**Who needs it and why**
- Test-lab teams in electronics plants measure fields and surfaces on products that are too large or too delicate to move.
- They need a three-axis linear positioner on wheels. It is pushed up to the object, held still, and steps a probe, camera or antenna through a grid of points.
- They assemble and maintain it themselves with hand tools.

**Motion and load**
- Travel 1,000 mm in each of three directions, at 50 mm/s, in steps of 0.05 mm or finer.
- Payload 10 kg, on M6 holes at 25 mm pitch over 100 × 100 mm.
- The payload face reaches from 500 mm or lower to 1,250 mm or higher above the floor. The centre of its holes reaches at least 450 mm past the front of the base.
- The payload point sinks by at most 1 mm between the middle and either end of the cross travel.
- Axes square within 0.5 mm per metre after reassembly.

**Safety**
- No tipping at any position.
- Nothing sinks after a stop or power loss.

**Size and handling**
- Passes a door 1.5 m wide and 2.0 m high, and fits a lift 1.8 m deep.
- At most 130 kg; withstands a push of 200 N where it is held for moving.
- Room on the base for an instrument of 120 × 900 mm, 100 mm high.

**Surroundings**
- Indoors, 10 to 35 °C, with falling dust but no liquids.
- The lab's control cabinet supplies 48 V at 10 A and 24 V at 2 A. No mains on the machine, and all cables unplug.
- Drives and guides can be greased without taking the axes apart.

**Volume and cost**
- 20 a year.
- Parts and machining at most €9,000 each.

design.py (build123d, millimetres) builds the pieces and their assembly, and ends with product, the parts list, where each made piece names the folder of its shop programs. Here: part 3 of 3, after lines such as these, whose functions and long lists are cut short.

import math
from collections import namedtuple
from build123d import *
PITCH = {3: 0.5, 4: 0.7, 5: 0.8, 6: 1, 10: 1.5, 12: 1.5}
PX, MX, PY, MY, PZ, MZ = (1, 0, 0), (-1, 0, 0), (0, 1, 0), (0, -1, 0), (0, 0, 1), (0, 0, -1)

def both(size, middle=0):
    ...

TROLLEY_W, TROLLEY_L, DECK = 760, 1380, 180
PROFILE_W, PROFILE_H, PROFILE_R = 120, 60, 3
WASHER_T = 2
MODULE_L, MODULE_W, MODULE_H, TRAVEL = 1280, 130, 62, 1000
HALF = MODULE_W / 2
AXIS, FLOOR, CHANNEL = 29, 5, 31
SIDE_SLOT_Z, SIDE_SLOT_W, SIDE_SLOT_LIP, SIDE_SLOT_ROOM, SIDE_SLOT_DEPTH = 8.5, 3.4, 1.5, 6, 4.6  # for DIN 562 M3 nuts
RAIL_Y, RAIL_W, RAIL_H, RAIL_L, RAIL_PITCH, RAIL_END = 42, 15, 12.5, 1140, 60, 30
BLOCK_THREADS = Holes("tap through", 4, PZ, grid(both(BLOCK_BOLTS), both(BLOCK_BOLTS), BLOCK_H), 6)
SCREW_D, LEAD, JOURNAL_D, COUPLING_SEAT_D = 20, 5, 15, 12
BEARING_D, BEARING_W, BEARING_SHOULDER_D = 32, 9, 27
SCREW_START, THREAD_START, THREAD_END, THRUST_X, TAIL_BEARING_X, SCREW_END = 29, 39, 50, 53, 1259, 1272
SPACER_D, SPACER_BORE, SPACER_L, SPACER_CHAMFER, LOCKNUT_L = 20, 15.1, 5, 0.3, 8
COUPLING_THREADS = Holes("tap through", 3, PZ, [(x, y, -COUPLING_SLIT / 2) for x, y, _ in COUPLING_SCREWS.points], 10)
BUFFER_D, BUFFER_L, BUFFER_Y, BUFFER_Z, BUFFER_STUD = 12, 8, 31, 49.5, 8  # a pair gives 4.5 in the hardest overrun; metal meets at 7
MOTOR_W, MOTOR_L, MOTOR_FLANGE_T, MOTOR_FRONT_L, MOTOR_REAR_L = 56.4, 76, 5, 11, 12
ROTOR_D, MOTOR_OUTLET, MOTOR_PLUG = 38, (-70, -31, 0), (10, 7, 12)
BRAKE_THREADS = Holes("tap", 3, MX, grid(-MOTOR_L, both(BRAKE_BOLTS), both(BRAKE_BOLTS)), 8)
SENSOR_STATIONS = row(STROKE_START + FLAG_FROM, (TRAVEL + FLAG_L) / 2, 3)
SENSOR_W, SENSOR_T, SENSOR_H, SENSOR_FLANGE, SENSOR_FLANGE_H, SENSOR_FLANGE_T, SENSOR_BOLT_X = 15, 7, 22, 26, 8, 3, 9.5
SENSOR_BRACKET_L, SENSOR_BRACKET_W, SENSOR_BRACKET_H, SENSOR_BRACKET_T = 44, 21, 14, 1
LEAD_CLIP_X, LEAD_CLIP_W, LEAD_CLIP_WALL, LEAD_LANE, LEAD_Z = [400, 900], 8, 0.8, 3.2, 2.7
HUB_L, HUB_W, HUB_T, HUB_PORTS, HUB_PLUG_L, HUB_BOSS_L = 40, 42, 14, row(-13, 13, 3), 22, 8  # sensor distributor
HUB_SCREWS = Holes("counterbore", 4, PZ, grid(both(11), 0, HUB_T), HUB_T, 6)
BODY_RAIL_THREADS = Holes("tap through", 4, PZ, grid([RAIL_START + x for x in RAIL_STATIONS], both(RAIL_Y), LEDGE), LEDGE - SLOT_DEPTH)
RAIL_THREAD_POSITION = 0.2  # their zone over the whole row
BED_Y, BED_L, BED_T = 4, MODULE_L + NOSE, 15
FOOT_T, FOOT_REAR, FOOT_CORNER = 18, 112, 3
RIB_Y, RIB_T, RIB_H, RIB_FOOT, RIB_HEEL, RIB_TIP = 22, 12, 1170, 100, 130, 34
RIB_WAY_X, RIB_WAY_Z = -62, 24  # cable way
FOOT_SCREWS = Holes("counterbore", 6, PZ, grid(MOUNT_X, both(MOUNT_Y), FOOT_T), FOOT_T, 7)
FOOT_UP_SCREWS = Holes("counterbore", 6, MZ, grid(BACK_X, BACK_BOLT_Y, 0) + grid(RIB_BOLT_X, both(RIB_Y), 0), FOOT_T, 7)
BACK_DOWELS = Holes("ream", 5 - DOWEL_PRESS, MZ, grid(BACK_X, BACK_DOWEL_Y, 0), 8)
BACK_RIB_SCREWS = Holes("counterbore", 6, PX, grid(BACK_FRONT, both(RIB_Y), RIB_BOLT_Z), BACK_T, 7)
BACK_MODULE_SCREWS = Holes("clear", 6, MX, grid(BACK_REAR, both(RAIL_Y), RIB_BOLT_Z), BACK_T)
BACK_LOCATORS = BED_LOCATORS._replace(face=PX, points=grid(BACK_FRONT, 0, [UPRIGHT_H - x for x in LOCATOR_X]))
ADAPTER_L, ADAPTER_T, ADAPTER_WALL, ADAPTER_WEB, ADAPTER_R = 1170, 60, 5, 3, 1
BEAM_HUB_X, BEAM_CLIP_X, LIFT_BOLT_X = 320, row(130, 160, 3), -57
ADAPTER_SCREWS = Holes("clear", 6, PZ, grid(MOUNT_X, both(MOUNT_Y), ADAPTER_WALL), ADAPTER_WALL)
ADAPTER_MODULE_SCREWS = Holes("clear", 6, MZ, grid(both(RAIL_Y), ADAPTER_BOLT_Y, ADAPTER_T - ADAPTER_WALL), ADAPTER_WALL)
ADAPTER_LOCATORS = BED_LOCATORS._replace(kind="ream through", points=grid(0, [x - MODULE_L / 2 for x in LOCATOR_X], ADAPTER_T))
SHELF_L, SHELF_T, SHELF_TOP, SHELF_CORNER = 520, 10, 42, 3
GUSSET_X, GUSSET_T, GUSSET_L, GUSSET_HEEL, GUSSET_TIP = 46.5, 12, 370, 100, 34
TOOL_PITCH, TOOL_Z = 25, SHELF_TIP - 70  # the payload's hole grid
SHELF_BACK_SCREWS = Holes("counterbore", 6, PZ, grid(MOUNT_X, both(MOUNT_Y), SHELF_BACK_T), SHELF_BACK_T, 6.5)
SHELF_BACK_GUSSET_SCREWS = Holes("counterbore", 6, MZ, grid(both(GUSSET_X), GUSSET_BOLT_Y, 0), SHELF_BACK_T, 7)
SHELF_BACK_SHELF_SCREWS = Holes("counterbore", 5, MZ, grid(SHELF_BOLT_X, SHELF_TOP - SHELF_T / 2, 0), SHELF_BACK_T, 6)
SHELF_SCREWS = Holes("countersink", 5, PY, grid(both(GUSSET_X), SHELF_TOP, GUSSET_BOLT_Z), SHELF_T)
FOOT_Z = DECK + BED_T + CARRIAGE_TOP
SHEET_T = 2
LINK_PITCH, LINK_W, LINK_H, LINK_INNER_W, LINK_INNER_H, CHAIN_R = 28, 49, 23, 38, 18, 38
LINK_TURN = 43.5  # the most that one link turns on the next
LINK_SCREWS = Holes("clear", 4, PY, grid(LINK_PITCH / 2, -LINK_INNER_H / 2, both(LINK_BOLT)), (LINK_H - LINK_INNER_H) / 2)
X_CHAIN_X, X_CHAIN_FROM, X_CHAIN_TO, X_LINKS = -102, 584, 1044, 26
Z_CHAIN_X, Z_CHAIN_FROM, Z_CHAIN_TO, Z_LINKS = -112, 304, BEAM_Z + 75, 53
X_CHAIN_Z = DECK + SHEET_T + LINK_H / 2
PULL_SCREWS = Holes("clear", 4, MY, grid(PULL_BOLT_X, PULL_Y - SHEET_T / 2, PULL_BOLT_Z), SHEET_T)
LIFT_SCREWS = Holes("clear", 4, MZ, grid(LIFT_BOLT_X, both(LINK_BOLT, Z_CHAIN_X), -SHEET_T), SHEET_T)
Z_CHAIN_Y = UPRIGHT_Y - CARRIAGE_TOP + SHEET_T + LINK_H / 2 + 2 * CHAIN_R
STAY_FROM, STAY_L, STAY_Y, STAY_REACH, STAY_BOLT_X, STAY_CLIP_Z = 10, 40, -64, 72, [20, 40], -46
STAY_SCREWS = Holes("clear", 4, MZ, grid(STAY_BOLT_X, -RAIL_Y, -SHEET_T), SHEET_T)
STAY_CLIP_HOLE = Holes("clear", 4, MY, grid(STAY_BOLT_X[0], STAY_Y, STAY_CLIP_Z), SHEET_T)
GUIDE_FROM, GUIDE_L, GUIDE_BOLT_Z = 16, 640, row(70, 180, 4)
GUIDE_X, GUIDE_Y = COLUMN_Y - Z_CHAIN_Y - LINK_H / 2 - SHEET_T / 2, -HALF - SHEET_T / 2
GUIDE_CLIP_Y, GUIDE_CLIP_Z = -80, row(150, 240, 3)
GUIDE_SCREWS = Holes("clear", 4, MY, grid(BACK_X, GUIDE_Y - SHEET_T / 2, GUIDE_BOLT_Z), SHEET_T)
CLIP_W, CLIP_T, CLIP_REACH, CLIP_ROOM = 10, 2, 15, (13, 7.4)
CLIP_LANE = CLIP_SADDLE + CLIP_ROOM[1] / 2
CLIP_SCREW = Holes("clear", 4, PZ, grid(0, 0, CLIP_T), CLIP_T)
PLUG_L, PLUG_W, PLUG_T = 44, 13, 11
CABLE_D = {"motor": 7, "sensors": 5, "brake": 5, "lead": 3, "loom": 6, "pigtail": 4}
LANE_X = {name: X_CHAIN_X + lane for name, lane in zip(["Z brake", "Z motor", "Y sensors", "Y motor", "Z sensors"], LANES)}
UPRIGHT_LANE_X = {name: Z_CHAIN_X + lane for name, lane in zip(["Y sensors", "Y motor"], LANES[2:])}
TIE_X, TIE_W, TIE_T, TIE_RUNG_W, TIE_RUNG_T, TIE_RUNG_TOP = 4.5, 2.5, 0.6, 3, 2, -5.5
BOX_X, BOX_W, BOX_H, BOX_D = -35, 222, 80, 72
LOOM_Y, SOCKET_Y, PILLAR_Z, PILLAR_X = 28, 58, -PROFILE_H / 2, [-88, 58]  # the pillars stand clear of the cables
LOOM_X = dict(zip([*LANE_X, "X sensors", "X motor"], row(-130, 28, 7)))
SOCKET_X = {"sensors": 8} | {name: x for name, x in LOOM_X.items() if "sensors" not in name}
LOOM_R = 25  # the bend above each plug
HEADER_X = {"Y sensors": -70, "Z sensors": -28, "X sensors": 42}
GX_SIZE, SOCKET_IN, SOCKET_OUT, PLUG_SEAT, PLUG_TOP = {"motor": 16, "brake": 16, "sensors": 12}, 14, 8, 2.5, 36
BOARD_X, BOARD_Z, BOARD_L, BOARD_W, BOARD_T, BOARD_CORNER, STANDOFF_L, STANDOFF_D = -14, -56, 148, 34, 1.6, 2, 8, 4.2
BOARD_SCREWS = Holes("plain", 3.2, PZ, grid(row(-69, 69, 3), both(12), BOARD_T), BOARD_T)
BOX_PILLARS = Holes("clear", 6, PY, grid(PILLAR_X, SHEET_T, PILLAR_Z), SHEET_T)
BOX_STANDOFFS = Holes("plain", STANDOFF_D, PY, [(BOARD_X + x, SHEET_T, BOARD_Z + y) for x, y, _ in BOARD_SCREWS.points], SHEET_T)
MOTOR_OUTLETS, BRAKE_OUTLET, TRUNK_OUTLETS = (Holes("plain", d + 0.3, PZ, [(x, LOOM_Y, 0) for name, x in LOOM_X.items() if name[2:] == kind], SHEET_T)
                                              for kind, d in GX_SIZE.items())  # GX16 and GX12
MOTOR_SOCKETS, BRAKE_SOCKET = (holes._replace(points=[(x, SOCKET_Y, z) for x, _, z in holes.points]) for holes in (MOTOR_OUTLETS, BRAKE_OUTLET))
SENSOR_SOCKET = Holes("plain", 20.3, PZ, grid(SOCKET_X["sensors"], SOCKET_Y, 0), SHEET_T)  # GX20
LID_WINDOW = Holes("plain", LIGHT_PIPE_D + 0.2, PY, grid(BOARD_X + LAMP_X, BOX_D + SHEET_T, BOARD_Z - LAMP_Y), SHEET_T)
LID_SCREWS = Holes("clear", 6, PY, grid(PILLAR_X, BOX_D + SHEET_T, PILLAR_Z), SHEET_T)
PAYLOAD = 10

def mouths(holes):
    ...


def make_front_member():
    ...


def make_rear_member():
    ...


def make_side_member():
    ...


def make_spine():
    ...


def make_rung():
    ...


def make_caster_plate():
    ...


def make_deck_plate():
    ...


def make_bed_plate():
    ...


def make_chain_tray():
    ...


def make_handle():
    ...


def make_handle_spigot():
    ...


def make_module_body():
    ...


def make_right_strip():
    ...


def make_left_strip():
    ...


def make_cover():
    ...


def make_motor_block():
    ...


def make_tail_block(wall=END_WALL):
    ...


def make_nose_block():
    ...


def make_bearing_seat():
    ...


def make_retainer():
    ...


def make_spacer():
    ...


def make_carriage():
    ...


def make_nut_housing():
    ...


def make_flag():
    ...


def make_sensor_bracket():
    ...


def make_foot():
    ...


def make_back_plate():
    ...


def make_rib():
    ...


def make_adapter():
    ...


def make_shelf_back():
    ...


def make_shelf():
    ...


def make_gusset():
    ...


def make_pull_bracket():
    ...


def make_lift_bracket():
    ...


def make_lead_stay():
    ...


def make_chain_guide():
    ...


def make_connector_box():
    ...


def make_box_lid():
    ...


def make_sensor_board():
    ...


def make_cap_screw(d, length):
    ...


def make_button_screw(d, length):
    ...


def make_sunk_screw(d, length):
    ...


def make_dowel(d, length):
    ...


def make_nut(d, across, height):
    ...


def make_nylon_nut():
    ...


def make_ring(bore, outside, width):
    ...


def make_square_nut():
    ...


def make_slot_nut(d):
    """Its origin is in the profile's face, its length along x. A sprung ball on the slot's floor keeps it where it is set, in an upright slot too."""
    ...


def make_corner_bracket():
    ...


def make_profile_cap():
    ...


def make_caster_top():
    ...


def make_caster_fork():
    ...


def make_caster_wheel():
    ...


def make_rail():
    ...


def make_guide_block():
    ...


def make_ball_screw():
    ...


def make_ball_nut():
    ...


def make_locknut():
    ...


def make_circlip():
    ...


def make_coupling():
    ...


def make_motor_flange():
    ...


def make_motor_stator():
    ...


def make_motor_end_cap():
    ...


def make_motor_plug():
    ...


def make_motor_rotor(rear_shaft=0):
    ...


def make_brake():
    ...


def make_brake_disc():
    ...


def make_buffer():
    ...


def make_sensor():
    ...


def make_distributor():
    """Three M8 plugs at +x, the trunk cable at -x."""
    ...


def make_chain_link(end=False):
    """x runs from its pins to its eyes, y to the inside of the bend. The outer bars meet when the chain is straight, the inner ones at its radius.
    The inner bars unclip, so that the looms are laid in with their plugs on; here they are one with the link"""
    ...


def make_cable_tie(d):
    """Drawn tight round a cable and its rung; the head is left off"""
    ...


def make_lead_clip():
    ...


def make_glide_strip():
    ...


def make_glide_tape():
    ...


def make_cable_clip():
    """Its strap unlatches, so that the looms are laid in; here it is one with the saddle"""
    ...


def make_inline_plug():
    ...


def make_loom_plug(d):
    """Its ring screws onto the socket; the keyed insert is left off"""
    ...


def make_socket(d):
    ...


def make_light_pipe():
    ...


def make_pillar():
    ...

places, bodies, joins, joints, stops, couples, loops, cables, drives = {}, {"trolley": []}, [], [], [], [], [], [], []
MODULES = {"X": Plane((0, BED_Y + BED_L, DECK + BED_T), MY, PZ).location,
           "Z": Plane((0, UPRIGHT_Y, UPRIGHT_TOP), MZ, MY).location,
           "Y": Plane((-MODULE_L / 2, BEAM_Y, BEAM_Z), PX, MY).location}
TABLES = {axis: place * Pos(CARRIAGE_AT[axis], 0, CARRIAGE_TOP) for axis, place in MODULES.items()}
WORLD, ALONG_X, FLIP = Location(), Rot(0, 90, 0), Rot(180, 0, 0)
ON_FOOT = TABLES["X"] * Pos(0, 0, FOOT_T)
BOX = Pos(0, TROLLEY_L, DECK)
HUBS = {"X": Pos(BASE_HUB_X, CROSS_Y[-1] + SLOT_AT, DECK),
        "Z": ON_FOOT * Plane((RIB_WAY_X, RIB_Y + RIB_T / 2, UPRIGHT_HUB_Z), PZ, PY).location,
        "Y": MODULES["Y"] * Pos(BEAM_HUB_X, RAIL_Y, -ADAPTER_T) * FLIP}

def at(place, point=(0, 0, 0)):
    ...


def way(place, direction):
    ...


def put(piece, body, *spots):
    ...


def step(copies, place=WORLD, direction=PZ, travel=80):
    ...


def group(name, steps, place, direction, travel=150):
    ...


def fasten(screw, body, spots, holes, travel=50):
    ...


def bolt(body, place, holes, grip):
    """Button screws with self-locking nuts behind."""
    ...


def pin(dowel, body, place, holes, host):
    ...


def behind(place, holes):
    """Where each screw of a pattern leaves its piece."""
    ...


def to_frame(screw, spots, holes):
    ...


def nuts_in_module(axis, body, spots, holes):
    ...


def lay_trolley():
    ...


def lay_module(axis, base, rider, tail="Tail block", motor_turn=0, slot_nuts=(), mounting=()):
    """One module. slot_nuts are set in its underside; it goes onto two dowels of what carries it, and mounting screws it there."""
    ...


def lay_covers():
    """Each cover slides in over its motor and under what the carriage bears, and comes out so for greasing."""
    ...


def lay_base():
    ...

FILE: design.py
def lay_column():
    body, table, upright = "column", TABLES["X"], MODULES["Z"]
    back = put("Back plate", body, ON_FOOT)
    clips = [ON_FOOT * Plane((GUIDE_X - SHEET_T / 2, GUIDE_CLIP_Y, z), MZ, MX).location for z in GUIDE_CLIP_Z]
    stay_clip = upright * Plane(STAY_CLIP_HOLE.points[0], MX, MY).location
    nuts = nuts_in_module("Z", body, [ON_FOOT], BACK_MODULE_SCREWS) + nuts_in_module("Z", body, [upright], STAY_SCREWS)
    bracket = [{"put": back}, pin("Dowel 5x16", body, ON_FOOT, BACK_DOWELS, *back), pin("Dowel 6x10", body, ON_FOOT, BACK_LOCATORS, *back),
               step(put("Rib", body, *[ON_FOOT * Pos(0, y, 0) for y in both(RIB_Y)]), table, MX), fasten("Screw M6x16", body, ON_FOOT, BACK_RIB_SCREWS),
               step(put("Foot", body, table), table, MZ), fasten("Screw M6x25", body, table, FOOT_UP_SCREWS)]
    return [*group("bracket", bracket, table, PZ), fasten("Screw M6x25", body, table, FOOT_SCREWS),
            *lay_module("Z", body, "beam", slot_nuts=nuts, mounting=[fasten("Screw M6x20", body, ON_FOOT, BACK_MODULE_SCREWS)]),
            step(put("Lead stay", body, upright), upright, MZ), fasten("Button screw M4x10", body, upright, STAY_SCREWS),
            step(put("Cable clip", body, stay_clip), stay_clip), *bolt(body, stay_clip, CLIP_SCREW, CLIP_T + SHEET_T),
            step(put("Distributor", body, HUBS["Z"]), HUBS["Z"]), fasten("Screw M4x16", body, HUBS["Z"], HUB_SCREWS),
            step(put("Pull bracket", body, table), table, MY), fasten("Button screw M4x10", body, table, PULL_SCREWS)], [
            step(put("Chain guide", body, ON_FOOT), table, MY), fasten("Button screw M4x10", body, ON_FOOT, GUIDE_SCREWS),
            step(put("Cable clip", body, *clips), table, MX), *[s for clip in clips for s in bolt(body, clip, CLIP_SCREW, CLIP_T + SHEET_T)]]


def lay_beam():
    body, table = "beam", TABLES["Z"]
    clips = [MODULES["Y"] * Plane((x, -RAIL_Y, -ADAPTER_T), MX, MZ).location for x in BEAM_CLIP_X]
    adapter, nuts = put("Adapter", body, table), nuts_in_module("Y", body, [table], ADAPTER_MODULE_SCREWS)
    return [*group("adapter", [{"put": adapter}, pin("Dowel 6x10", body, table, ADAPTER_LOCATORS, *adapter)], table, PZ),
            fasten("Screw M6x20", body, table, ADAPTER_SCREWS, 90),
            step(put("Lift bracket", body, table), table, MZ), fasten("Button screw M4x10", body, table, LIFT_SCREWS),
            *lay_module("Y", body, "shelf", motor_turn=90, slot_nuts=nuts, mounting=[fasten("Screw M6x12", body, table, ADAPTER_MODULE_SCREWS, 90)]),
            step(put("Distributor", body, HUBS["Y"]), HUBS["Y"]), fasten("Screw M4x16", body, HUBS["Y"], HUB_SCREWS),
            step(put("Cable clip", body, *clips), clips[0]), fasten("Button screw M4x10", body, clips, CLIP_SCREW)]


def lay_shelf():
    body, table = "shelf", TABLES["Y"]
    shelf = [{"put": put("Shelf back", body, table)},
             step(put("Gusset", body, *[table * Pos(x, 0, 0) for x in both(GUSSET_X)]), table), fasten("Screw M6x20", body, table, SHELF_BACK_GUSSET_SCREWS),
             step(put("Shelf", body, table), table, PY), fasten("Screw M5x20", body, table, SHELF_BACK_SHELF_SCREWS),
             fasten("Sunk screw M5x20", body, table, SHELF_SCREWS)]
    return [*group("shelf", shelf, table, PZ), fasten("Screw M6x20", body, table, SHELF_BACK_SCREWS)]


def lay_connector_box():
    """Sockets and board are all on the box, so that it is wired on the bench and the lid comes off with no wire on it."""
    body, board = "trolley", BOX * Plane((BOARD_X, STANDOFF_L, BOARD_Z), PX, PY).location
    box = put("Connector box", body, BOX)
    standoffs = put("Standoff", body, *[BOX * mouth * Pos(0, 0, -SHEET_T) for mouth in mouths(BOX_STANDOFFS)])
    joins.extend([standoff, *box, "press"] for standoff in standoffs)
    steps = [{"put": box}, step(standoffs, BOX, MY), step(put("Sensor board", body, board), BOX, PY), fasten("Button screw M3x6", body, board, BOARD_SCREWS)]
    for piece, nut, holes in (("Motor outlet", "Socket nut", MOTOR_OUTLETS), ("Brake outlet", "Socket nut", BRAKE_OUTLET),
                              ("Trunk outlet", "Trunk outlet nut", TRUNK_OUTLETS), ("Motor socket", "Socket nut", MOTOR_SOCKETS),
                              ("Brake socket", "Socket nut", BRAKE_SOCKET), ("Sensor socket", "Sensor socket nut", SENSOR_SOCKET)):
        steps += [fasten(piece, body, BOX, holes), step(put(nut, body, *[BOX * mouth * Pos(0, 0, -SHEET_T) * FLIP for mouth in mouths(holes)]), BOX, MZ, 30)]
    lid, pipe = put("Box lid", body, BOX), put("Light pipe", body, BOX * mouths(LID_WINDOW)[0])
    joins.append([*pipe, *lid, "glue"])
    return [*group("box", steps, BOX, PY), to_frame("Pillar", [BOX], BOX_PILLARS),
            *group("lid", [{"put": lid}, step(pipe, BOX, PY)], BOX, PY), fasten("Button screw M6x10", body, BOX, LID_SCREWS)]


# A chain lies on its plane: x along the fixed run toward the bend, y toward the moving run.
# reach: its moving end along x, as drawn; sense: how that end follows the axis; rolling: the links that ever pass the bend
Chain = namedtuple("Chain", "place count reach sense rolling base rider lanes")
CHAINS = {"X": Chain(Plane((X_CHAIN_X, X_CHAIN_FROM, X_CHAIN_Z), MY, MX).location, X_LINKS, X_CHAIN_FROM - X_CHAIN_TO, 1, range(1, 25),
                     "trolley", "column", LANE_X),
          "Z": Chain(Plane((Z_CHAIN_X, Z_CHAIN_Y, Z_CHAIN_FROM), PZ, PX).location, Z_LINKS, Z_CHAIN_TO - Z_CHAIN_FROM, -1, range(26, 51),
                     "column", "beam", UPRIGHT_LANE_X)}


def track(run):
    """A point of the line that the chain's pins follow, measured from where the bend begins."""
    turn = min(max(run / CHAIN_R, 0), math.pi)
    return CHAIN_R * math.sin(turn) - abs(run - CHAIN_R * turn), CHAIN_R * (1 - math.cos(turn))


def link_poses(chain, moved=0):
    """Each link's first pin and heading when the axis has moved so far."""
    start = 0
    for _ in range(8):
        run, pins = start, [track(start)]
        for _ in range(chain.count):
            arc = LINK_PITCH
            for _ in range(6):
                arc *= LINK_PITCH / math.dist(pins[-1], track(run + arc))
            run += arc
            pins.append(track(run))
        start += (pins[-1][0] - pins[0][0] - chain.reach - chain.sense * moved) / 2
    return [(a[0] - pins[0][0], a[1], math.degrees(math.atan2(abs(b[1] - a[1]), b[0] - a[0]))) for a, b in zip(pins, pins[1:])]


def link_bends(axis, moved=0):
    poses = link_poses(CHAINS[axis], moved)
    return {f"{axis} link {k}": poses[k][2] - poses[k - 1][2] for k in CHAINS[axis].rolling}


def links(axis):
    """Each link's body and place."""
    chain = CHAINS[axis]
    return [(f"{axis} link {k}" if k in chain.rolling else chain.base if k < chain.rolling[0] else chain.rider,
             chain.place * Pos(x, y, 0) * Rot(0, 0, heading)) for k, (x, y, heading) in enumerate(link_poses(chain))]


def lane_in(chain, name):
    return (chain.lanes[name] - chain.place.position.X) * way(chain.place, PZ)[0]


def lay_chain(axis):
    chain, laid, bends = CHAINS[axis], links(axis), link_bends(axis)
    copies = [put("Chain link" if 0 < k < chain.count - 1 else "Chain end link", *link)[0] for k, link in enumerate(laid)]
    for k in chain.rolling:
        body, place = laid[k]
        joints.append({"name": body, "type": "hinge", "on": laid[k - 1][0], "moves": body, "at": at(place), "axis": way(place, PZ),
                       "range": [-bends[body] - 0.001, LINK_TURN - bends[body]], "limp": True})
    loops.append({"between": [body, chain.rider], "at": at(laid[k + 1][1]), "axis": way(place, PZ)})
    steps = [{"put": [copy], "in_place": "threaded"} for copy in copies]  # the chain comes linked and is laid in whole
    for (body, place), end in ((laid[0], copies[0]), (laid[-1], copies[-1])):
        steps += bolt(body, place, LINK_SCREWS, SHEET_T + LINK_SCREWS.depth)
        for name in chain.lanes:
            tie = put(f"Cable tie {CABLE_D[name[2:]]}", body, place * Pos(TIE_X, 0, lane_in(chain, name)))
            joins.append([*tie, end, "tie"])
            steps.append({"put": tie, "in_place": "tied"})
    return steps


def via(body, place, *points):
    return [[body, at(place, point), way(place, direction)] for *point, direction in points]


def backward(points):
    return [[body, point, [-v for v in direction]] for body, point, direction in reversed(points)]


def cable(kind, *stretches):
    cables.append({"d": CABLE_D[kind], "finish": "black rubber", "through": [point for stretch in stretches for point in stretch]})


def pigtail(name):
    """Single wires inside the box, from a loom's outlet to the cabinet's socket, or to its header on the board."""
    x, radius = LOOM_X[name], (SOCKET_Y - LOOM_Y) / 2
    rest = ([(x, LOOM_Y + radius, -SOCKET_IN - radius, PY), (x, SOCKET_Y, -SOCKET_IN, PZ)] if name in SOCKET_X
            else [(HEADER_X[name], STANDOFF_L + BOARD_T, BOARD_Z, MY)])
    return via("trolley", BOX, (x, LOOM_Y, -SOCKET_IN, MZ), *rest)


def from_box(name, heading):
    """Up out of its plug, and round a quarter turn."""
    top = Vector(LOOM_X[name], LOOM_Y, PLUG_TOP)
    return via("trolley", BOX, (*top, PZ), (*(top + (Vector(heading).normalized() + Vector(PZ)) * LOOM_R), heading))


def through_chain(axis, name):
    laid, lane = links(axis), (TIE_RUNG_TOP + CABLE_D[name[2:]] / 2, lane_in(CHAINS[axis], name), PX)
    return [*via(*laid[0], (0, *lane), (LINK_PITCH / 2, *lane)), *[point for link in laid[1:-1] for point in via(*link, (LINK_PITCH / 2, *lane))],
            *via(*laid[-1], (TIE_X - TIE_W, *lane), (LINK_PITCH, *lane))]


def to_column(name):
    """From the box over the rear member, along the tray and through the base chain."""
    x, z = LANE_X[name], DECK + SHEET_T + CABLE_D[name[2:]] / 2 + 0.2
    return [*from_box(name, (x - LOOM_X[name], -70, 0)),
            *via("trolley", WORLD, (x, TROLLEY_L - PROFILE_W, z, MY), (x, X_CHAIN_FROM + 80, z, MY)), *through_chain("X", name)]


def lay_cables():
    def trunk(axis, body):
        return via(body, HUBS[axis], (-HUB_L / 2 - HUB_BOSS_L, 0, HUB_T / 2, PX))

    def port(axis, body, k):
        return via(body, HUBS[axis], (HUB_L / 2 + HUB_PLUG_L, HUB_PORTS[k], HUB_T / 2, MX))

    def outlet(axis, body, turn):
        return via(body, MODULES[axis] * Pos(0, 0, AXIS) * Rot(turn, 0, 0) * Pos(*MOTOR_OUTLET), (0, -MOTOR_PLUG[1], 0, MY))

    def sensor_lead(axis, body, k, lane, until):
        """Out of a sensor and along the module's side, under the other sensors."""
        x = SENSOR_STATIONS[k]
        sense = 1 if until > x else -1
        run = [(spot, HALF + SENSOR_BRACKET_T + 2 + LEAD_LANE * lane, LEAD_Z, (sense, 0, 0)) for spot in (x + sense * 50, until)]
        return via(body, MODULES[axis], (x + sense * SENSOR_T / 2, HALF + SENSOR_W - 3, SIDE_SLOT_Z, (sense, 0, 0)), *run * (abs(until - x) > 60))

    # Base axis
    hub_y, hub_z = HUBS["X"].position.Y, DECK + HUB_T / 2
    cable("motor", from_box("X motor", (4, 1, 0)), via("trolley", BOX, (94, 12, 54, (0, -3, -1)), (68, -14, BED_T + AXIS, MX)), backward(outlet("X", "trolley", 180)))
    cable("sensors", via("trolley", BOX, (LOOM_X["X sensors"], LOOM_Y, PLUG_TOP, PZ), (-8, 18, 56, (-2, -1, 0)), (-26, 9, 34, MZ), (-27, -11, HUB_T / 2, MY)),
          trunk("X", "trolley"))
    for name in LOOM_X:
        cable("pigtail", pigtail(name))
    cable("loom", via("trolley", BOX, (SOCKET_X["sensors"], SOCKET_Y, -SOCKET_IN, MZ), (SOCKET_X["sensors"], STANDOFF_L + BOARD_T, BOARD_Z, MY)))
    for k in range(3):
        lane = 2 - k
        cable("lead", sensor_lead("X", "trolley", k, lane, 20), via("trolley", WORLD, (75 + 4 * lane, hub_y + HUB_PORTS[lane] - 13 - 4 * lane, hub_z, PY)),
              port("X", "trolley", lane))

    # Upright: the motor and brake cables pass under the guide and climb its back to their plugs; their leads come down through the stay's clip
    chain_z, guide_back = X_CHAIN_Z + 2 * CHAIN_R, Z_CHAIN_Y + LINK_H / 2 + SHEET_T
    brake_outlet = via("column", MODULES["Z"], (-MOTOR_L - 10, -MOTOR_W / 2, AXIS, MY))
    for kind, aside, plug, lead in (
            ("motor", 2.7, Pos(-150, guide_back + 16, 1270), outlet("Z", "column", 0)
             + via("column", MODULES["Z"], (-57, -64, 6, (1, 0, -2)), (-26, -67, -44, (2, 0, -3)))),
            ("brake", -3.7, Pos(-151, guide_back + 29, 1222), brake_outlet
             + via("column", MODULES["Z"], (-94, -64, 16, (0, -3, -2)), (-68, -96, -24, (1, 0, -1)), (-34, -76, -60, (3, 2, -1))))):
        name, x, y = f"Z {kind}", GUIDE_CLIP_Y - CLIP_REACH + aside, guide_back + CLIP_LANE
        in_clip = STAY_Y - CLIP_LANE, STAY_CLIP_Z - CLIP_REACH + aside
        put(f"Inline {kind} plug", "column", plug)
        cable(kind, lead, via("column", MODULES["Z"], *[(spot, *in_clip, PX) for spot in both(CLIP_W / 2, STAY_BOLT_X[0])], (133, -128, in_clip[1] + aside, (2, -1, 0))),
              via("column", plug, (0, 0, PLUG_L / 2, MZ)))
        cable(kind, to_column(name),
              via("column", WORLD, (LANE_X[name], guide_back - 24, chain_z, PY), (LANE_X[name], guide_back + 13, chain_z + 32, PZ),
                  *[(x, y, FOOT_Z + FOOT_T + z, PZ) for z in (GUIDE_CLIP_Z[0] - CLIP_W, GUIDE_CLIP_Z[-1] + 3 * CLIP_W)],
                  (x, y + 9 - aside, FOOT_Z + FOOT_T + GUIDE_L + 70, PZ)),
              via("column", plug, (0, 0, -PLUG_L / 2, PZ)))
    cable("sensors", to_column("Z sensors"), via("column", WORLD, (LANE_X["Z sensors"], guide_back - 16, chain_z + 3, (0, 4, 1))),
          via("column", ON_FOOT, *[(RIB_WAY_X, y, RIB_WAY_Z, PY) for y in (-45, 18)], (RIB_WAY_X, 35, RIB_WAY_Z + 17, PZ)), trunk("Z", "column"))
    for k in range(2):
        cable("lead", sensor_lead("Z", "column", k, k, 1000), via("column", MODULES["Z"], (1070 + 8 * k, HALF + 3, -40, (1, 0, -1))), port("Z", "column", k))
    cable("lead", sensor_lead("Z", "column", 2, 2, 1150), via("column", MODULES["Z"], (1120, HALF + 4, -24, (0, -1, -2))), port("Z", "column", 2))

    # Cross axis: through both chains to the adapter's back
    cable("motor", to_column("Y motor"), through_chain("Z", "Y motor"),
          via("beam", MODULES["Y"] * Pos(0, 0, -ADAPTER_T), (MODULE_L / 2 + UPRIGHT_LANE_X["Y motor"], 18, -11, MY),
              *[(x, CLIP_REACH - RAIL_Y, -CLIP_LANE, MX) for x in (490, BEAM_CLIP_X[0] - CLIP_W, -20)]),
          backward(outlet("Y", "beam", 90)))
    cable("sensors", to_column("Y sensors"), through_chain("Z", "Y sensors"),
          via("beam", HUBS["Y"], (175, 0, 16, (-6, 0, 1)), (-30, 0, 43, MX), (-48, 0, 25, MZ)), trunk("Y", "beam"))
    for k, (lane, until, over) in enumerate([(0, 20, 56), (1, 120, 82), (0, 140, 102)]):
        cable("lead", sensor_lead("Y", "beam", k, lane, BEAM_HUB_X + until),
              via("beam", HUBS["Y"], (over, -30, -30, PZ), (over, -30, -5, PZ), (over - 4, -20, 6, (-1, 2, 0.5))), port("Y", "beam", k))
    plugs = [put(f"{name[2:].capitalize()} loom plug", "trolley", BOX * Pos(x, LOOM_Y, 0))[0] for name, x in LOOM_X.items()]
    return [step(plugs), step(["Inline motor plug-1", "Inline brake plug-1"], WORLD, MX)]


def scan(*stations):
    steps, last, drawn = [], dict.fromkeys(MODULES, 0), {**link_bends("X"), **link_bends("Z")}
    for *station, seconds in stations:
        goal = dict(zip(MODULES, station))
        count = max(1, *(math.ceil(abs(goal[axis] - last[axis]) / (LINK_PITCH / 2)) for axis in CHAINS))
        for k in range(1, count + 1):
            move = {axis: last[axis] + (goal[axis] - last[axis]) * k / count for axis in goal}
            move |= {name: round(bend - drawn[name], 3) for axis in CHAINS for name, bend in link_bends(axis, move[axis]).items()}
            steps.append({"move": move, "seconds": seconds / count, "steady": True})
        last = goal
    return steps


def made(material, finish, *pieces):
    return {piece: {"folder": piece.lower().replace(" ", "_"), "material": material, "finish": finish} for piece in pieces}


def bought(name, material, finish, grams, *threads, **more):
    return {"bought": name, "material": material, "finish": finish, "grams": grams, **({"threads": list(threads)} if threads else {}), **more}


def thread(male, d, start, end, pitch=None):
    start, end = ([0, 0, p] if isinstance(p, (int, float)) else list(p) for p in (start, end))
    return {"male": male, "d": d, "pitch": pitch or PITCH[d], "from": start, "to": end}


def tapped(holes):
    return [thread(False, holes.size, point, end) for point, end in zip(holes.points, behind(WORLD, holes))]


def positions(holes, zone):
    return [{"at": at(mouth, (0, 0, -holes.depth / 2)), "d": holes.size, "position": zone} for mouth in mouths(holes)]


def copies(piece, shape):
    return [place * shape for place in places[piece]]


if __name__ == "__main__":
    order = [*lay_trolley(), *lay_base()]
    column, guide = lay_column()
    order += [*column, *lay_beam(), *lay_shelf(), *guide, *lay_chain("X"), *lay_chain("Z"), *lay_connector_box(), *lay_cables(), *lay_covers()]

    assembly = Compound(children=[
        *copies("Front member", make_front_member()),  # Front member
        *copies("Rear member", make_rear_member()),  # Rear member
        *copies("Side member", make_side_member()),  # Side member
        *copies("Spine", make_spine()),  # Spine
        *copies("Rung", make_rung()),  # Rung
        *copies("Caster plate", make_caster_plate()),  # Caster plate
        *copies("Handle", make_handle()),  # Handle
        *copies("Handle spigot", make_handle_spigot()),  # Handle spigot
        *copies("Deck plate", make_deck_plate()),  # Deck plate
        *copies("Chain tray", make_chain_tray()),  # Chain tray
        *copies("Bed plate", make_bed_plate()),  # Bed plate
        *copies("Module body", make_module_body()),  # Module body
        *copies("Right strip", make_right_strip()),  # Right strip
        *copies("Left strip", make_left_strip()),  # Left strip
        *copies("Cover", make_cover()),  # Cover
        *copies("Motor block", make_motor_block()),  # Motor block
        *copies("Tail block", make_tail_block()),  # Tail block
        *copies("Nose block", make_nose_block()),  # Nose block
        *copies("Bearing seat", make_bearing_seat()),  # Bearing seat
        *copies("Retainer", make_retainer()),  # Retainer
        *copies("Spacer", make_spacer()),  # Spacer
        *copies("Carriage", make_carriage()),  # Carriage
        *copies("Nut housing", make_nut_housing()),  # Nut housing
        *copies("Flag", make_flag()),  # Flag
        *copies("Sensor bracket", make_sensor_bracket()),  # Sensor bracket
        *copies("Foot", make_foot()),  # Foot
        *copies("Back plate", make_back_plate()),  # Back plate
        *copies("Rib", make_rib()),  # Rib
        *copies("Adapter", make_adapter()),  # Adapter
        *copies("Shelf back", make_shelf_back()),  # Shelf back
        *copies("Shelf", make_shelf()),  # Shelf
        *copies("Gusset", make_gusset()),  # Gusset
        *copies("Pull bracket", make_pull_bracket()),  # Pull bracket
        *copies("Lift bracket", make_lift_bracket()),  # Lift bracket
        *copies("Lead stay", make_lead_stay()),  # Lead stay
        *copies("Chain guide", make_chain_guide()),  # Chain guide
        *copies("Connector box", make_connector_box()),  # Connector box
        *copies("Box lid", make_box_lid()),  # Box lid
        *copies("Sensor board", make_sensor_board()),  # Sensor board
        *copies("Corner bracket", make_corner_bracket()),  # Corner bracket
        *copies("Profile cap", make_profile_cap()),  # Profile cap
        *copies("Caster top", make_caster_top()),  # Caster top
        *copies("Caster fork", make_caster_fork()),  # Caster fork
        *copies("Caster wheel", make_caster_wheel()),  # Caster wheel
        *copies("Rail", make_rail()),  # Rail
        *copies("Guide block", make_guide_block()),  # Guide block
        *copies("Ball screw", make_ball_screw()),  # Ball screw
        *copies("Ball nut", make_ball_nut()),  # Ball nut
        *copies("Locknut", make_locknut()),  # Locknut
        *copies("Circlip", make_circlip()),  # Circlip
        *copies("Coupling", make_coupling()),  # Coupling
        *copies("Motor flange", make_motor_flange()),  # Motor flange
        *copies("Motor stator", make_motor_stator()),  # Motor stator
        *copies("Motor end cap", make_motor_end_cap()),  # Motor end cap
        *copies("Motor rotor", make_motor_rotor()),  # Motor rotor
        *copies("Brake", make_brake()),  # Brake
        *copies("Brake disc", make_brake_disc()),  # Brake disc
        *copies("Sensor", make_sensor()),  # Sensor
        *copies("Distributor", make_distributor()),  # Distributor
        *copies("Chain link", make_chain_link()),  # Chain link
        *copies("Cable clip", make_cable_clip()),  # Cable clip
        *copies("Lead clip", make_lead_clip()),  # Lead clip
        *copies("Glide strip", make_glide_strip()),  # Glide strip
        *copies("Glide tape", make_glide_tape()),  # Glide tape
        *copies("Motor plug", make_motor_plug()),  # Motor plug
        *copies("Buffer", make_buffer()),  # Buffer

        *copies("Light pipe", make_light_pipe()),  # Light pipe
        *copies("Pillar", make_pillar()),  # Pillar
        *copies("Braked rotor", make_motor_rotor(rear_shaft=14)),  # Braked rotor
        *copies("Chain end link", make_chain_link(end=True)),  # Chain end link
        *copies("Thrust bearing inner ring", make_ring(JOURNAL_D, 20.4, BEARING_W)),  # Thrust bearing inner ring
        *copies("Thrust bearing outer ring", make_ring(20.5, BEARING_D, BEARING_W)),  # Thrust bearing outer ring
        *copies("Tail bearing inner ring", make_ring(JOURNAL_D, 20.4, BEARING_W)),  # Tail bearing inner ring
        *copies("Tail bearing outer ring", make_ring(20.5, BEARING_D, BEARING_W)),  # Tail bearing outer ring
        *copies("Slot nut M6", make_slot_nut(6)),  # Slot nut M6
        *copies("Slot nut M4", make_slot_nut(4)),  # Slot nut M4
        *copies("Square nut M3", make_square_nut()),  # Square nut M3
        *copies("Nylon nut M4", make_nylon_nut()),  # Nylon nut M4
        *copies("Inline motor plug", make_inline_plug()),  # Inline motor plug
        *copies("Inline brake plug", make_inline_plug()),  # Inline brake plug
        *copies("Motor socket", make_socket(16)),  # Motor socket
        *copies("Brake socket", make_socket(16)),  # Brake socket
        *copies("Sensor socket", make_socket(20)),  # Sensor socket
        *copies("Motor outlet", make_socket(16)),  # Motor outlet
        *copies("Brake outlet", make_socket(16)),  # Brake outlet
        *copies("Trunk outlet", make_socket(12)),  # Trunk outlet
        *copies("Motor loom plug", make_loom_plug(16)),  # Motor loom plug
        *copies("Brake loom plug", make_loom_plug(16)),  # Brake loom plug
        *copies("Sensors loom plug", make_loom_plug(12)),  # Sensors loom plug
        *copies("Sensor socket nut", make_nut(20, 23, 3)),  # Sensor socket nut
        *copies("Cable tie 5", make_cable_tie(5)),  # Cable tie 5
        *copies("Cable tie 7", make_cable_tie(7)),  # Cable tie 7
        *copies("Trunk outlet nut", make_nut(12, 15, 3)),  # Trunk outlet nut
        *copies("Socket nut", make_nut(16, 19, 3)),  # Socket nut
        *copies("Standoff", make_ring(3, STANDOFF_D, STANDOFF_L)),  # Standoff
        *copies("Washer M10", make_ring(10.5, 20, WASHER_T)),  # Washer M10
        *copies("Dowel 4x12", make_dowel(4, 12)),  # Dowel 4x12
        *copies("Dowel 5x16", make_dowel(5, 16)),  # Dowel 5x16
        *copies("Dowel 6x10", make_dowel(6, 10)),  # Dowel 6x10
        *copies("Cover screw", make_button_screw(4, 10)),  # Cover screw
        *copies("Screw M3x8", make_cap_screw(3, 8)),  # Screw M3x8
        *copies("Screw M3x12", make_cap_screw(3, 12)),  # Screw M3x12
        *copies("Screw M3x40", make_cap_screw(3, 40)),  # Screw M3x40
        *copies("Screw M4x8", make_cap_screw(4, 8)),  # Screw M4x8
        *copies("Screw M4x12", make_cap_screw(4, 12)),  # Screw M4x12
        *copies("Screw M4x16", make_cap_screw(4, 16)),  # Screw M4x16
        *copies("Screw M4x30", make_cap_screw(4, 30)),  # Screw M4x30
        *copies("Screw M5x20", make_cap_screw(5, 20)),  # Screw M5x20
        *copies("Screw M5x30", make_cap_screw(5, 30)),  # Screw M5x30
        *copies("Screw M6x12", make_cap_screw(6, 12)),  # Screw M6x12
        *copies("Screw M6x16", make_cap_screw(6, 16)),  # Screw M6x16
        *copies("Screw M6x20", make_cap_screw(6, 20)),  # Screw M6x20
        *copies("Screw M6x25", make_cap_screw(6, 25)),  # Screw M6x25
        *copies("Screw M10x25", make_cap_screw(10, 25)),  # Screw M10x25
        *copies("Button screw M3x6", make_button_screw(3, 6)),  # Button screw M3x6
        *copies("Button screw M4x10", make_button_screw(4, 10)),  # Button screw M4x10
        *copies("Button screw M4x12", make_button_screw(4, 12)),  # Button screw M4x12
        *copies("Button screw M6x10", make_button_screw(6, 10)),  # Button screw M6x10
        *copies("Sunk screw M4x16", make_sunk_screw(4, 16)),  # Sunk screw M4x16
        *copies("Sunk screw M5x16", make_sunk_screw(5, 16)),  # Sunk screw M5x16
        *copies("Sunk screw M5x20", make_sunk_screw(5, 20)),  # Sunk screw M5x20
    ])

    EXTRUDED, PLATE, SHEET = "aluminium 6063-T6", "aluminium 6061-T6", "aluminium 5052-H32"
    CLEAR, BLACK = "aluminium", "black anodised"
    CASTER, GUIDE = "swivel castor 75 with brake, 100 kg", "linear guide EGR15U x 1140 with two EGH15CA blocks, row of holes 1080 +/- 0.3 overall"
    CHAIN = "cable chain 18 x 38 R38 with snap-open bars and strain-relief end links"
    BALL_SCREW, THRUST_BEARING = "ball screw SFU2005 x 1243 with machined ends and nut", "angular contact ball bearing 7002 2RS"
    MOTOR, BRAKE = "stepper motor NEMA 23 x 76, 2 N m, 4 A, for a 48 V driver, with keyed plug", "spring-applied brake 57, 2 N m, 24 V 5 W"
    STANDARDS = {"Screw": "ISO4762", "Button screw": "ISO7380", "Sunk screw": "ISO10642", "Nylon nut": "ISO10511", "Washer": "ISO7089", "Dowel": "ISO2338"}
    # Every screw for a tapped hole is bought with a locking patch on its thread; the button screws M4x12 have self-locking nuts
    PATCH = " with thread lock patch DIN 267-28"
    PATCHED = [piece for piece in places if piece.startswith(("Screw", "Button screw", "Sunk screw")) and piece != "Button screw M4x12"]

    product = {
        "name": "Three-axis linear module gantry",
        "yearly": 20,
        "pieces": {
            **made(EXTRUDED, CLEAR, "Front member", "Rear member", "Side member", "Spine", "Rung", "Module body", "Right strip", "Left strip", "Cover", "Adapter"),
            **made(PLATE, CLEAR, "Motor block", "Tail block", "Nose block", "Carriage", "Nut housing", "Back plate", "Rib"),
            **made(PLATE, BLACK, "Caster plate", "Deck plate", "Bed plate", "Foot", "Shelf back", "Shelf", "Gusset"),
            **made(SHEET, BLACK, "Chain tray", "Pull bracket", "Lift bracket", "Lead stay", "Chain guide", "Connector box", "Box lid"),
            **made(SHEET, CLEAR, "Sensor bracket"),
            **made("steel C45", "blackened steel", "Bearing seat", "Retainer", "Spacer"),
            **made("steel DC01", "blackened steel", "Flag"),
            **made("mild steel S235", "black paint", "Handle", "Handle spigot"),
            **made("FR4", "green plastic", "Sensor board"),
            **{piece: {"bought": f"{STANDARDS[kind]} {size}" + PATCH * (piece in PATCHED), "finish": "blackened steel"}
               for piece in places for kind, _, size in [piece.rpartition(" ")] if kind in STANDARDS and size[-1].isdigit()},
            "Cover screw": {"bought": "ISO7380 M4x10" + PATCH, "finish": "stainless steel"},
            "Standoff": {"bought": "STANDOFF M3x8"},
            "Tail bearing inner ring": {"bought": "BEARING 6002"},
            "Tail bearing outer ring": {"bought": "BEARING 6002"},
            "Thrust bearing inner ring": bought(THRUST_BEARING, "bearing steel 100Cr6", "steel", 10),
            "Thrust bearing outer ring": bought(THRUST_BEARING, "bearing steel 100Cr6", "steel", 20),  # matched pairs, back to back
            "Corner bracket": bought("die-cast corner bracket 40 x 40 for slot 8 profile", "aluminium A380", CLEAR, 55),
            "Profile cap": bought("end cap for profile 60 x 120", "PA6", "black plastic", 25),
            **{f"Slot nut M{d}": bought(f"slot nut M{d} with spring ball, for slot 8", "steel", "zinc steel", 10, thread(False, d, -0.5, -8.5)) for d in (4, 6)},
            "Square nut M3": bought("square nut DIN 562 M3", "steel", "zinc steel", 0.3, thread(False, 3, 0, -1.8)),
            "Caster top": bought(CASTER, "steel", "zinc steel", 170),
            "Caster fork": bought(CASTER, "steel", "blackened steel", 200),
            "Caster wheel": bought(CASTER, "PA6", "#cfcdc0 plastic", 80),
            "Rail": bought(GUIDE, "hardened steel", "steel", 1380),
            "Guide block": bought(GUIDE, "hardened steel", "steel", 150, *tapped(BLOCK_THREADS)),
            "Ball screw": bought(BALL_SCREW, "hardened steel", "steel", 2750, thread(True, JOURNAL_D, (THREAD_START, 0, 0), (THREAD_END, 0, 0), 1)),
            "Ball nut": bought(BALL_SCREW, "hardened steel", "steel", 330),
            "Locknut": bought("bearing locknut M15 x 1, self-locking", "steel", "blackened steel", 17, thread(False, JOURNAL_D, 0, LOCKNUT_L, 1)),
            "Circlip": bought("circlip DIN 471 15 x 1", "spring steel", "blackened steel", 1, flexible=True),
            "Coupling": bought("backlash-free jaw coupling 25 x 30 with clamp hubs, 8 to 12, 5 N m, for 0.1 of offset", "aluminium", CLEAR, 30,
                               *tapped(COUPLING_THREADS)),
            "Motor flange": bought(MOTOR, "aluminium", CLEAR, 90),
            "Motor stator": bought(MOTOR, "steel", "#3a3838 paint", 620),
            "Motor end cap": bought(MOTOR, "aluminium", CLEAR, 80, *tapped(BRAKE_THREADS)),
            "Motor plug": bought(MOTOR, "PA6", "black plastic", 2),  # it unlatches from the end cap; joined to it here
            "Motor rotor": bought(MOTOR, "steel", "steel", 300),
            "Braked rotor": bought(MOTOR, "steel", "steel", 305),  # the same motor with a rear shaft
            "Brake": bought(BRAKE, "steel", "black paint", 380),
            "Brake disc": bought(BRAKE, "steel", "steel", 30),
            "Buffer": bought("polyurethane buffer 12 x 8, 90 Shore A, with M4 stud", "TPU", "#c8a23c plastic", 3, thread(True, 4, 0, -BUFFER_STUD)),
            "Sensor": bought("slotted photo sensor 24 V NPN light-on, 5 mm gap, with 3-core lead", "PBT-GF30", "black plastic", 4),
            "Distributor": bought("sensor distributor 24 V with three M8 plugs and a 5-pole trunk plug", "PA6", "black plastic", 40),
            "Chain link": bought(CHAIN, "PA6-GF30", "black plastic", 12),
            "Chain end link": bought(CHAIN, "PA6-GF30", "black plastic", 10),
            "Cable clip": bought("screw-on cable clip 13 x 7 with saddle and latching strap", "PA6", "black plastic", 1.5),
            "Lead clip": bought("screw-on cable clip 8 x 3", "PA6", "white plastic", 0.3),
            **{f"Cable tie {d}": bought(f"cable tie 2.5 wide, round a cable of {d}", "PA6", "black plastic", 0.1) for d in (5, 7)},
            "Glide strip": bought("nylon glide strip 20 x 1", "PA6", "white plastic", 2.7),
            "Glide tape": bought("double-sided acrylic foam tape 20 x 0.6", "foam", "grey plastic", 1),
            "Inline motor plug": bought("keyed inline plug and socket, 5 poles, 9 A", "PA6", "white plastic", 6),  # both halves as one
            "Inline brake plug": bought("keyed inline plug and socket, 2 poles, 9 A", "PA6", "white plastic", 5),
            **{piece: bought(f"keyed panel socket GX{d}, {poles} poles, 125 V 5 A", "zinc", "chrome", grams, thread(True, d, 0, 4 - SOCKET_IN, 1))
               for piece, d, poles, grams in (("Motor socket", 16, 5, 14), ("Brake socket", 16, 2, 13), ("Sensor socket", 20, 12, 22))},
            **{piece: bought(f"keyed panel socket GX{d} with female contacts, {poles} poles, 125 V 5 A", "zinc", "chrome", grams,
                             thread(True, d, 0, 4 - SOCKET_IN, 1), thread(True, d, PLUG_SEAT, SOCKET_OUT, 1))
               for piece, d, poles, grams in (("Motor outlet", 16, 5, 14), ("Brake outlet", 16, 2, 13), ("Trunk outlet", 12, 5, 7))},
            **{piece: bought(f"keyed cable plug GX{d} with cord grip, {poles} poles, 125 V 5 A", "zinc", "chrome", grams, thread(False, d, PLUG_SEAT, SOCKET_OUT, 1))
               for piece, d, poles, grams in (("Motor loom plug", 16, 5, 15), ("Brake loom plug", 16, 2, 14), ("Sensors loom plug", 12, 5, 9))},
            "Trunk outlet nut": bought("panel nut M12 x 1", "brass", "chrome", 2, thread(False, 12, 0, 3, 1)),
            "Sensor socket nut": bought("panel nut M20 x 1", "brass", "chrome", 4, thread(False, 20, 0, 3, 1)),
            "Socket nut": bought("panel nut M16 x 1", "brass", "chrome", 3, thread(False, 16, 0, 3, 1)),
            "Light pipe": bought("panel light pipe 5 x 62", "PC", "clear", 1.5),
            "Pillar": bought("hexagon spacer M6 x 70, male and female", "steel", "zinc steel", 45, thread(True, 6, 0, -10),
                             thread(False, 6, BOX_D - SHEET_T, BOX_D - SHEET_T - 12)),
        },
        "bodies": bodies,
        "joins": joins,
        "joints": joints,
        "stops": stops,
        "couples": couples,
        "loops": loops,
        "drives": drives,
        "tolerances": {"Module body": {"general": "ISO 2768-mK", "features": positions(BODY_RAIL_THREADS, RAIL_THREAD_POSITION)}},
        "tools": [{"on": "Shelf-1", "at": at(TABLES["Y"], (0, SHELF_TOP, TOOL_Z)), "payload_kg": PAYLOAD}],
        "carries": [{"on": ["Shelf-1"], "newtons": 10 * PAYLOAD}],
        "rolls": {"along": PY, "wheels": [[f"wheel {k}", f"Caster wheel-{k}"] for k in range(1, 5)]},
        # The controller is a cabinet of its own; its cables plug into the five rear sockets of the connector box.
        # Seven finished looms, each with a keyed plug at both ends, go on from its outlets.
        # 48 V, 10 A, from the cabinet's supply through the stop button's contactor: three stepper drivers, 4 A a phase.
        #   X motor: X driver, socket, 4 x 0.5 mm2 shielded (7 across, for 6 A). Z motor: the same through the base chain and a plug. Y motor: through both chains.
        #   Each shield runs on the fifth pole from the cabinet's earth to its motor's frame. No mains comes onto the trolley.
        # 24 V, 2 A, from the cabinet's second supply:
        #   Z brake, 0.2 A: brake relay behind the same contactor, socket, 2 x 0.5 mm2 through the base chain and a plug.
        #   Nine sensors, 0.3 A in all, normally closed: 12-pole socket, the board's fuse and diode, a 5-core trunk to each axis's
        #   distributor, a 3-core lead to each sensor. Their signals go back the same way to the controller's limit and home inputs.
        # The cabinet fuses both rails. The looms are TPE chain cable for 5 diameters in motion and 3 at rest: R35 at most, in chains of R38.
        # The stop button is on the cabinet: it cuts the three drivers and lets the brake close.
        "cables": cables,
        "order": order,
        "show": scan((-40, -480, -480, 0.8), (940, -480, -480, 1.2), (940, -480, 480, 0.8), (940, 0, 480, 0.5), (940, 0, -480, 0.8),
                     (940, 480, -480, 0.5), (940, 480, 480, 0.8), (0, 0, 0, 1.2)),
        "spec": {"grams": 102000,
                 "volts": 48},
    }
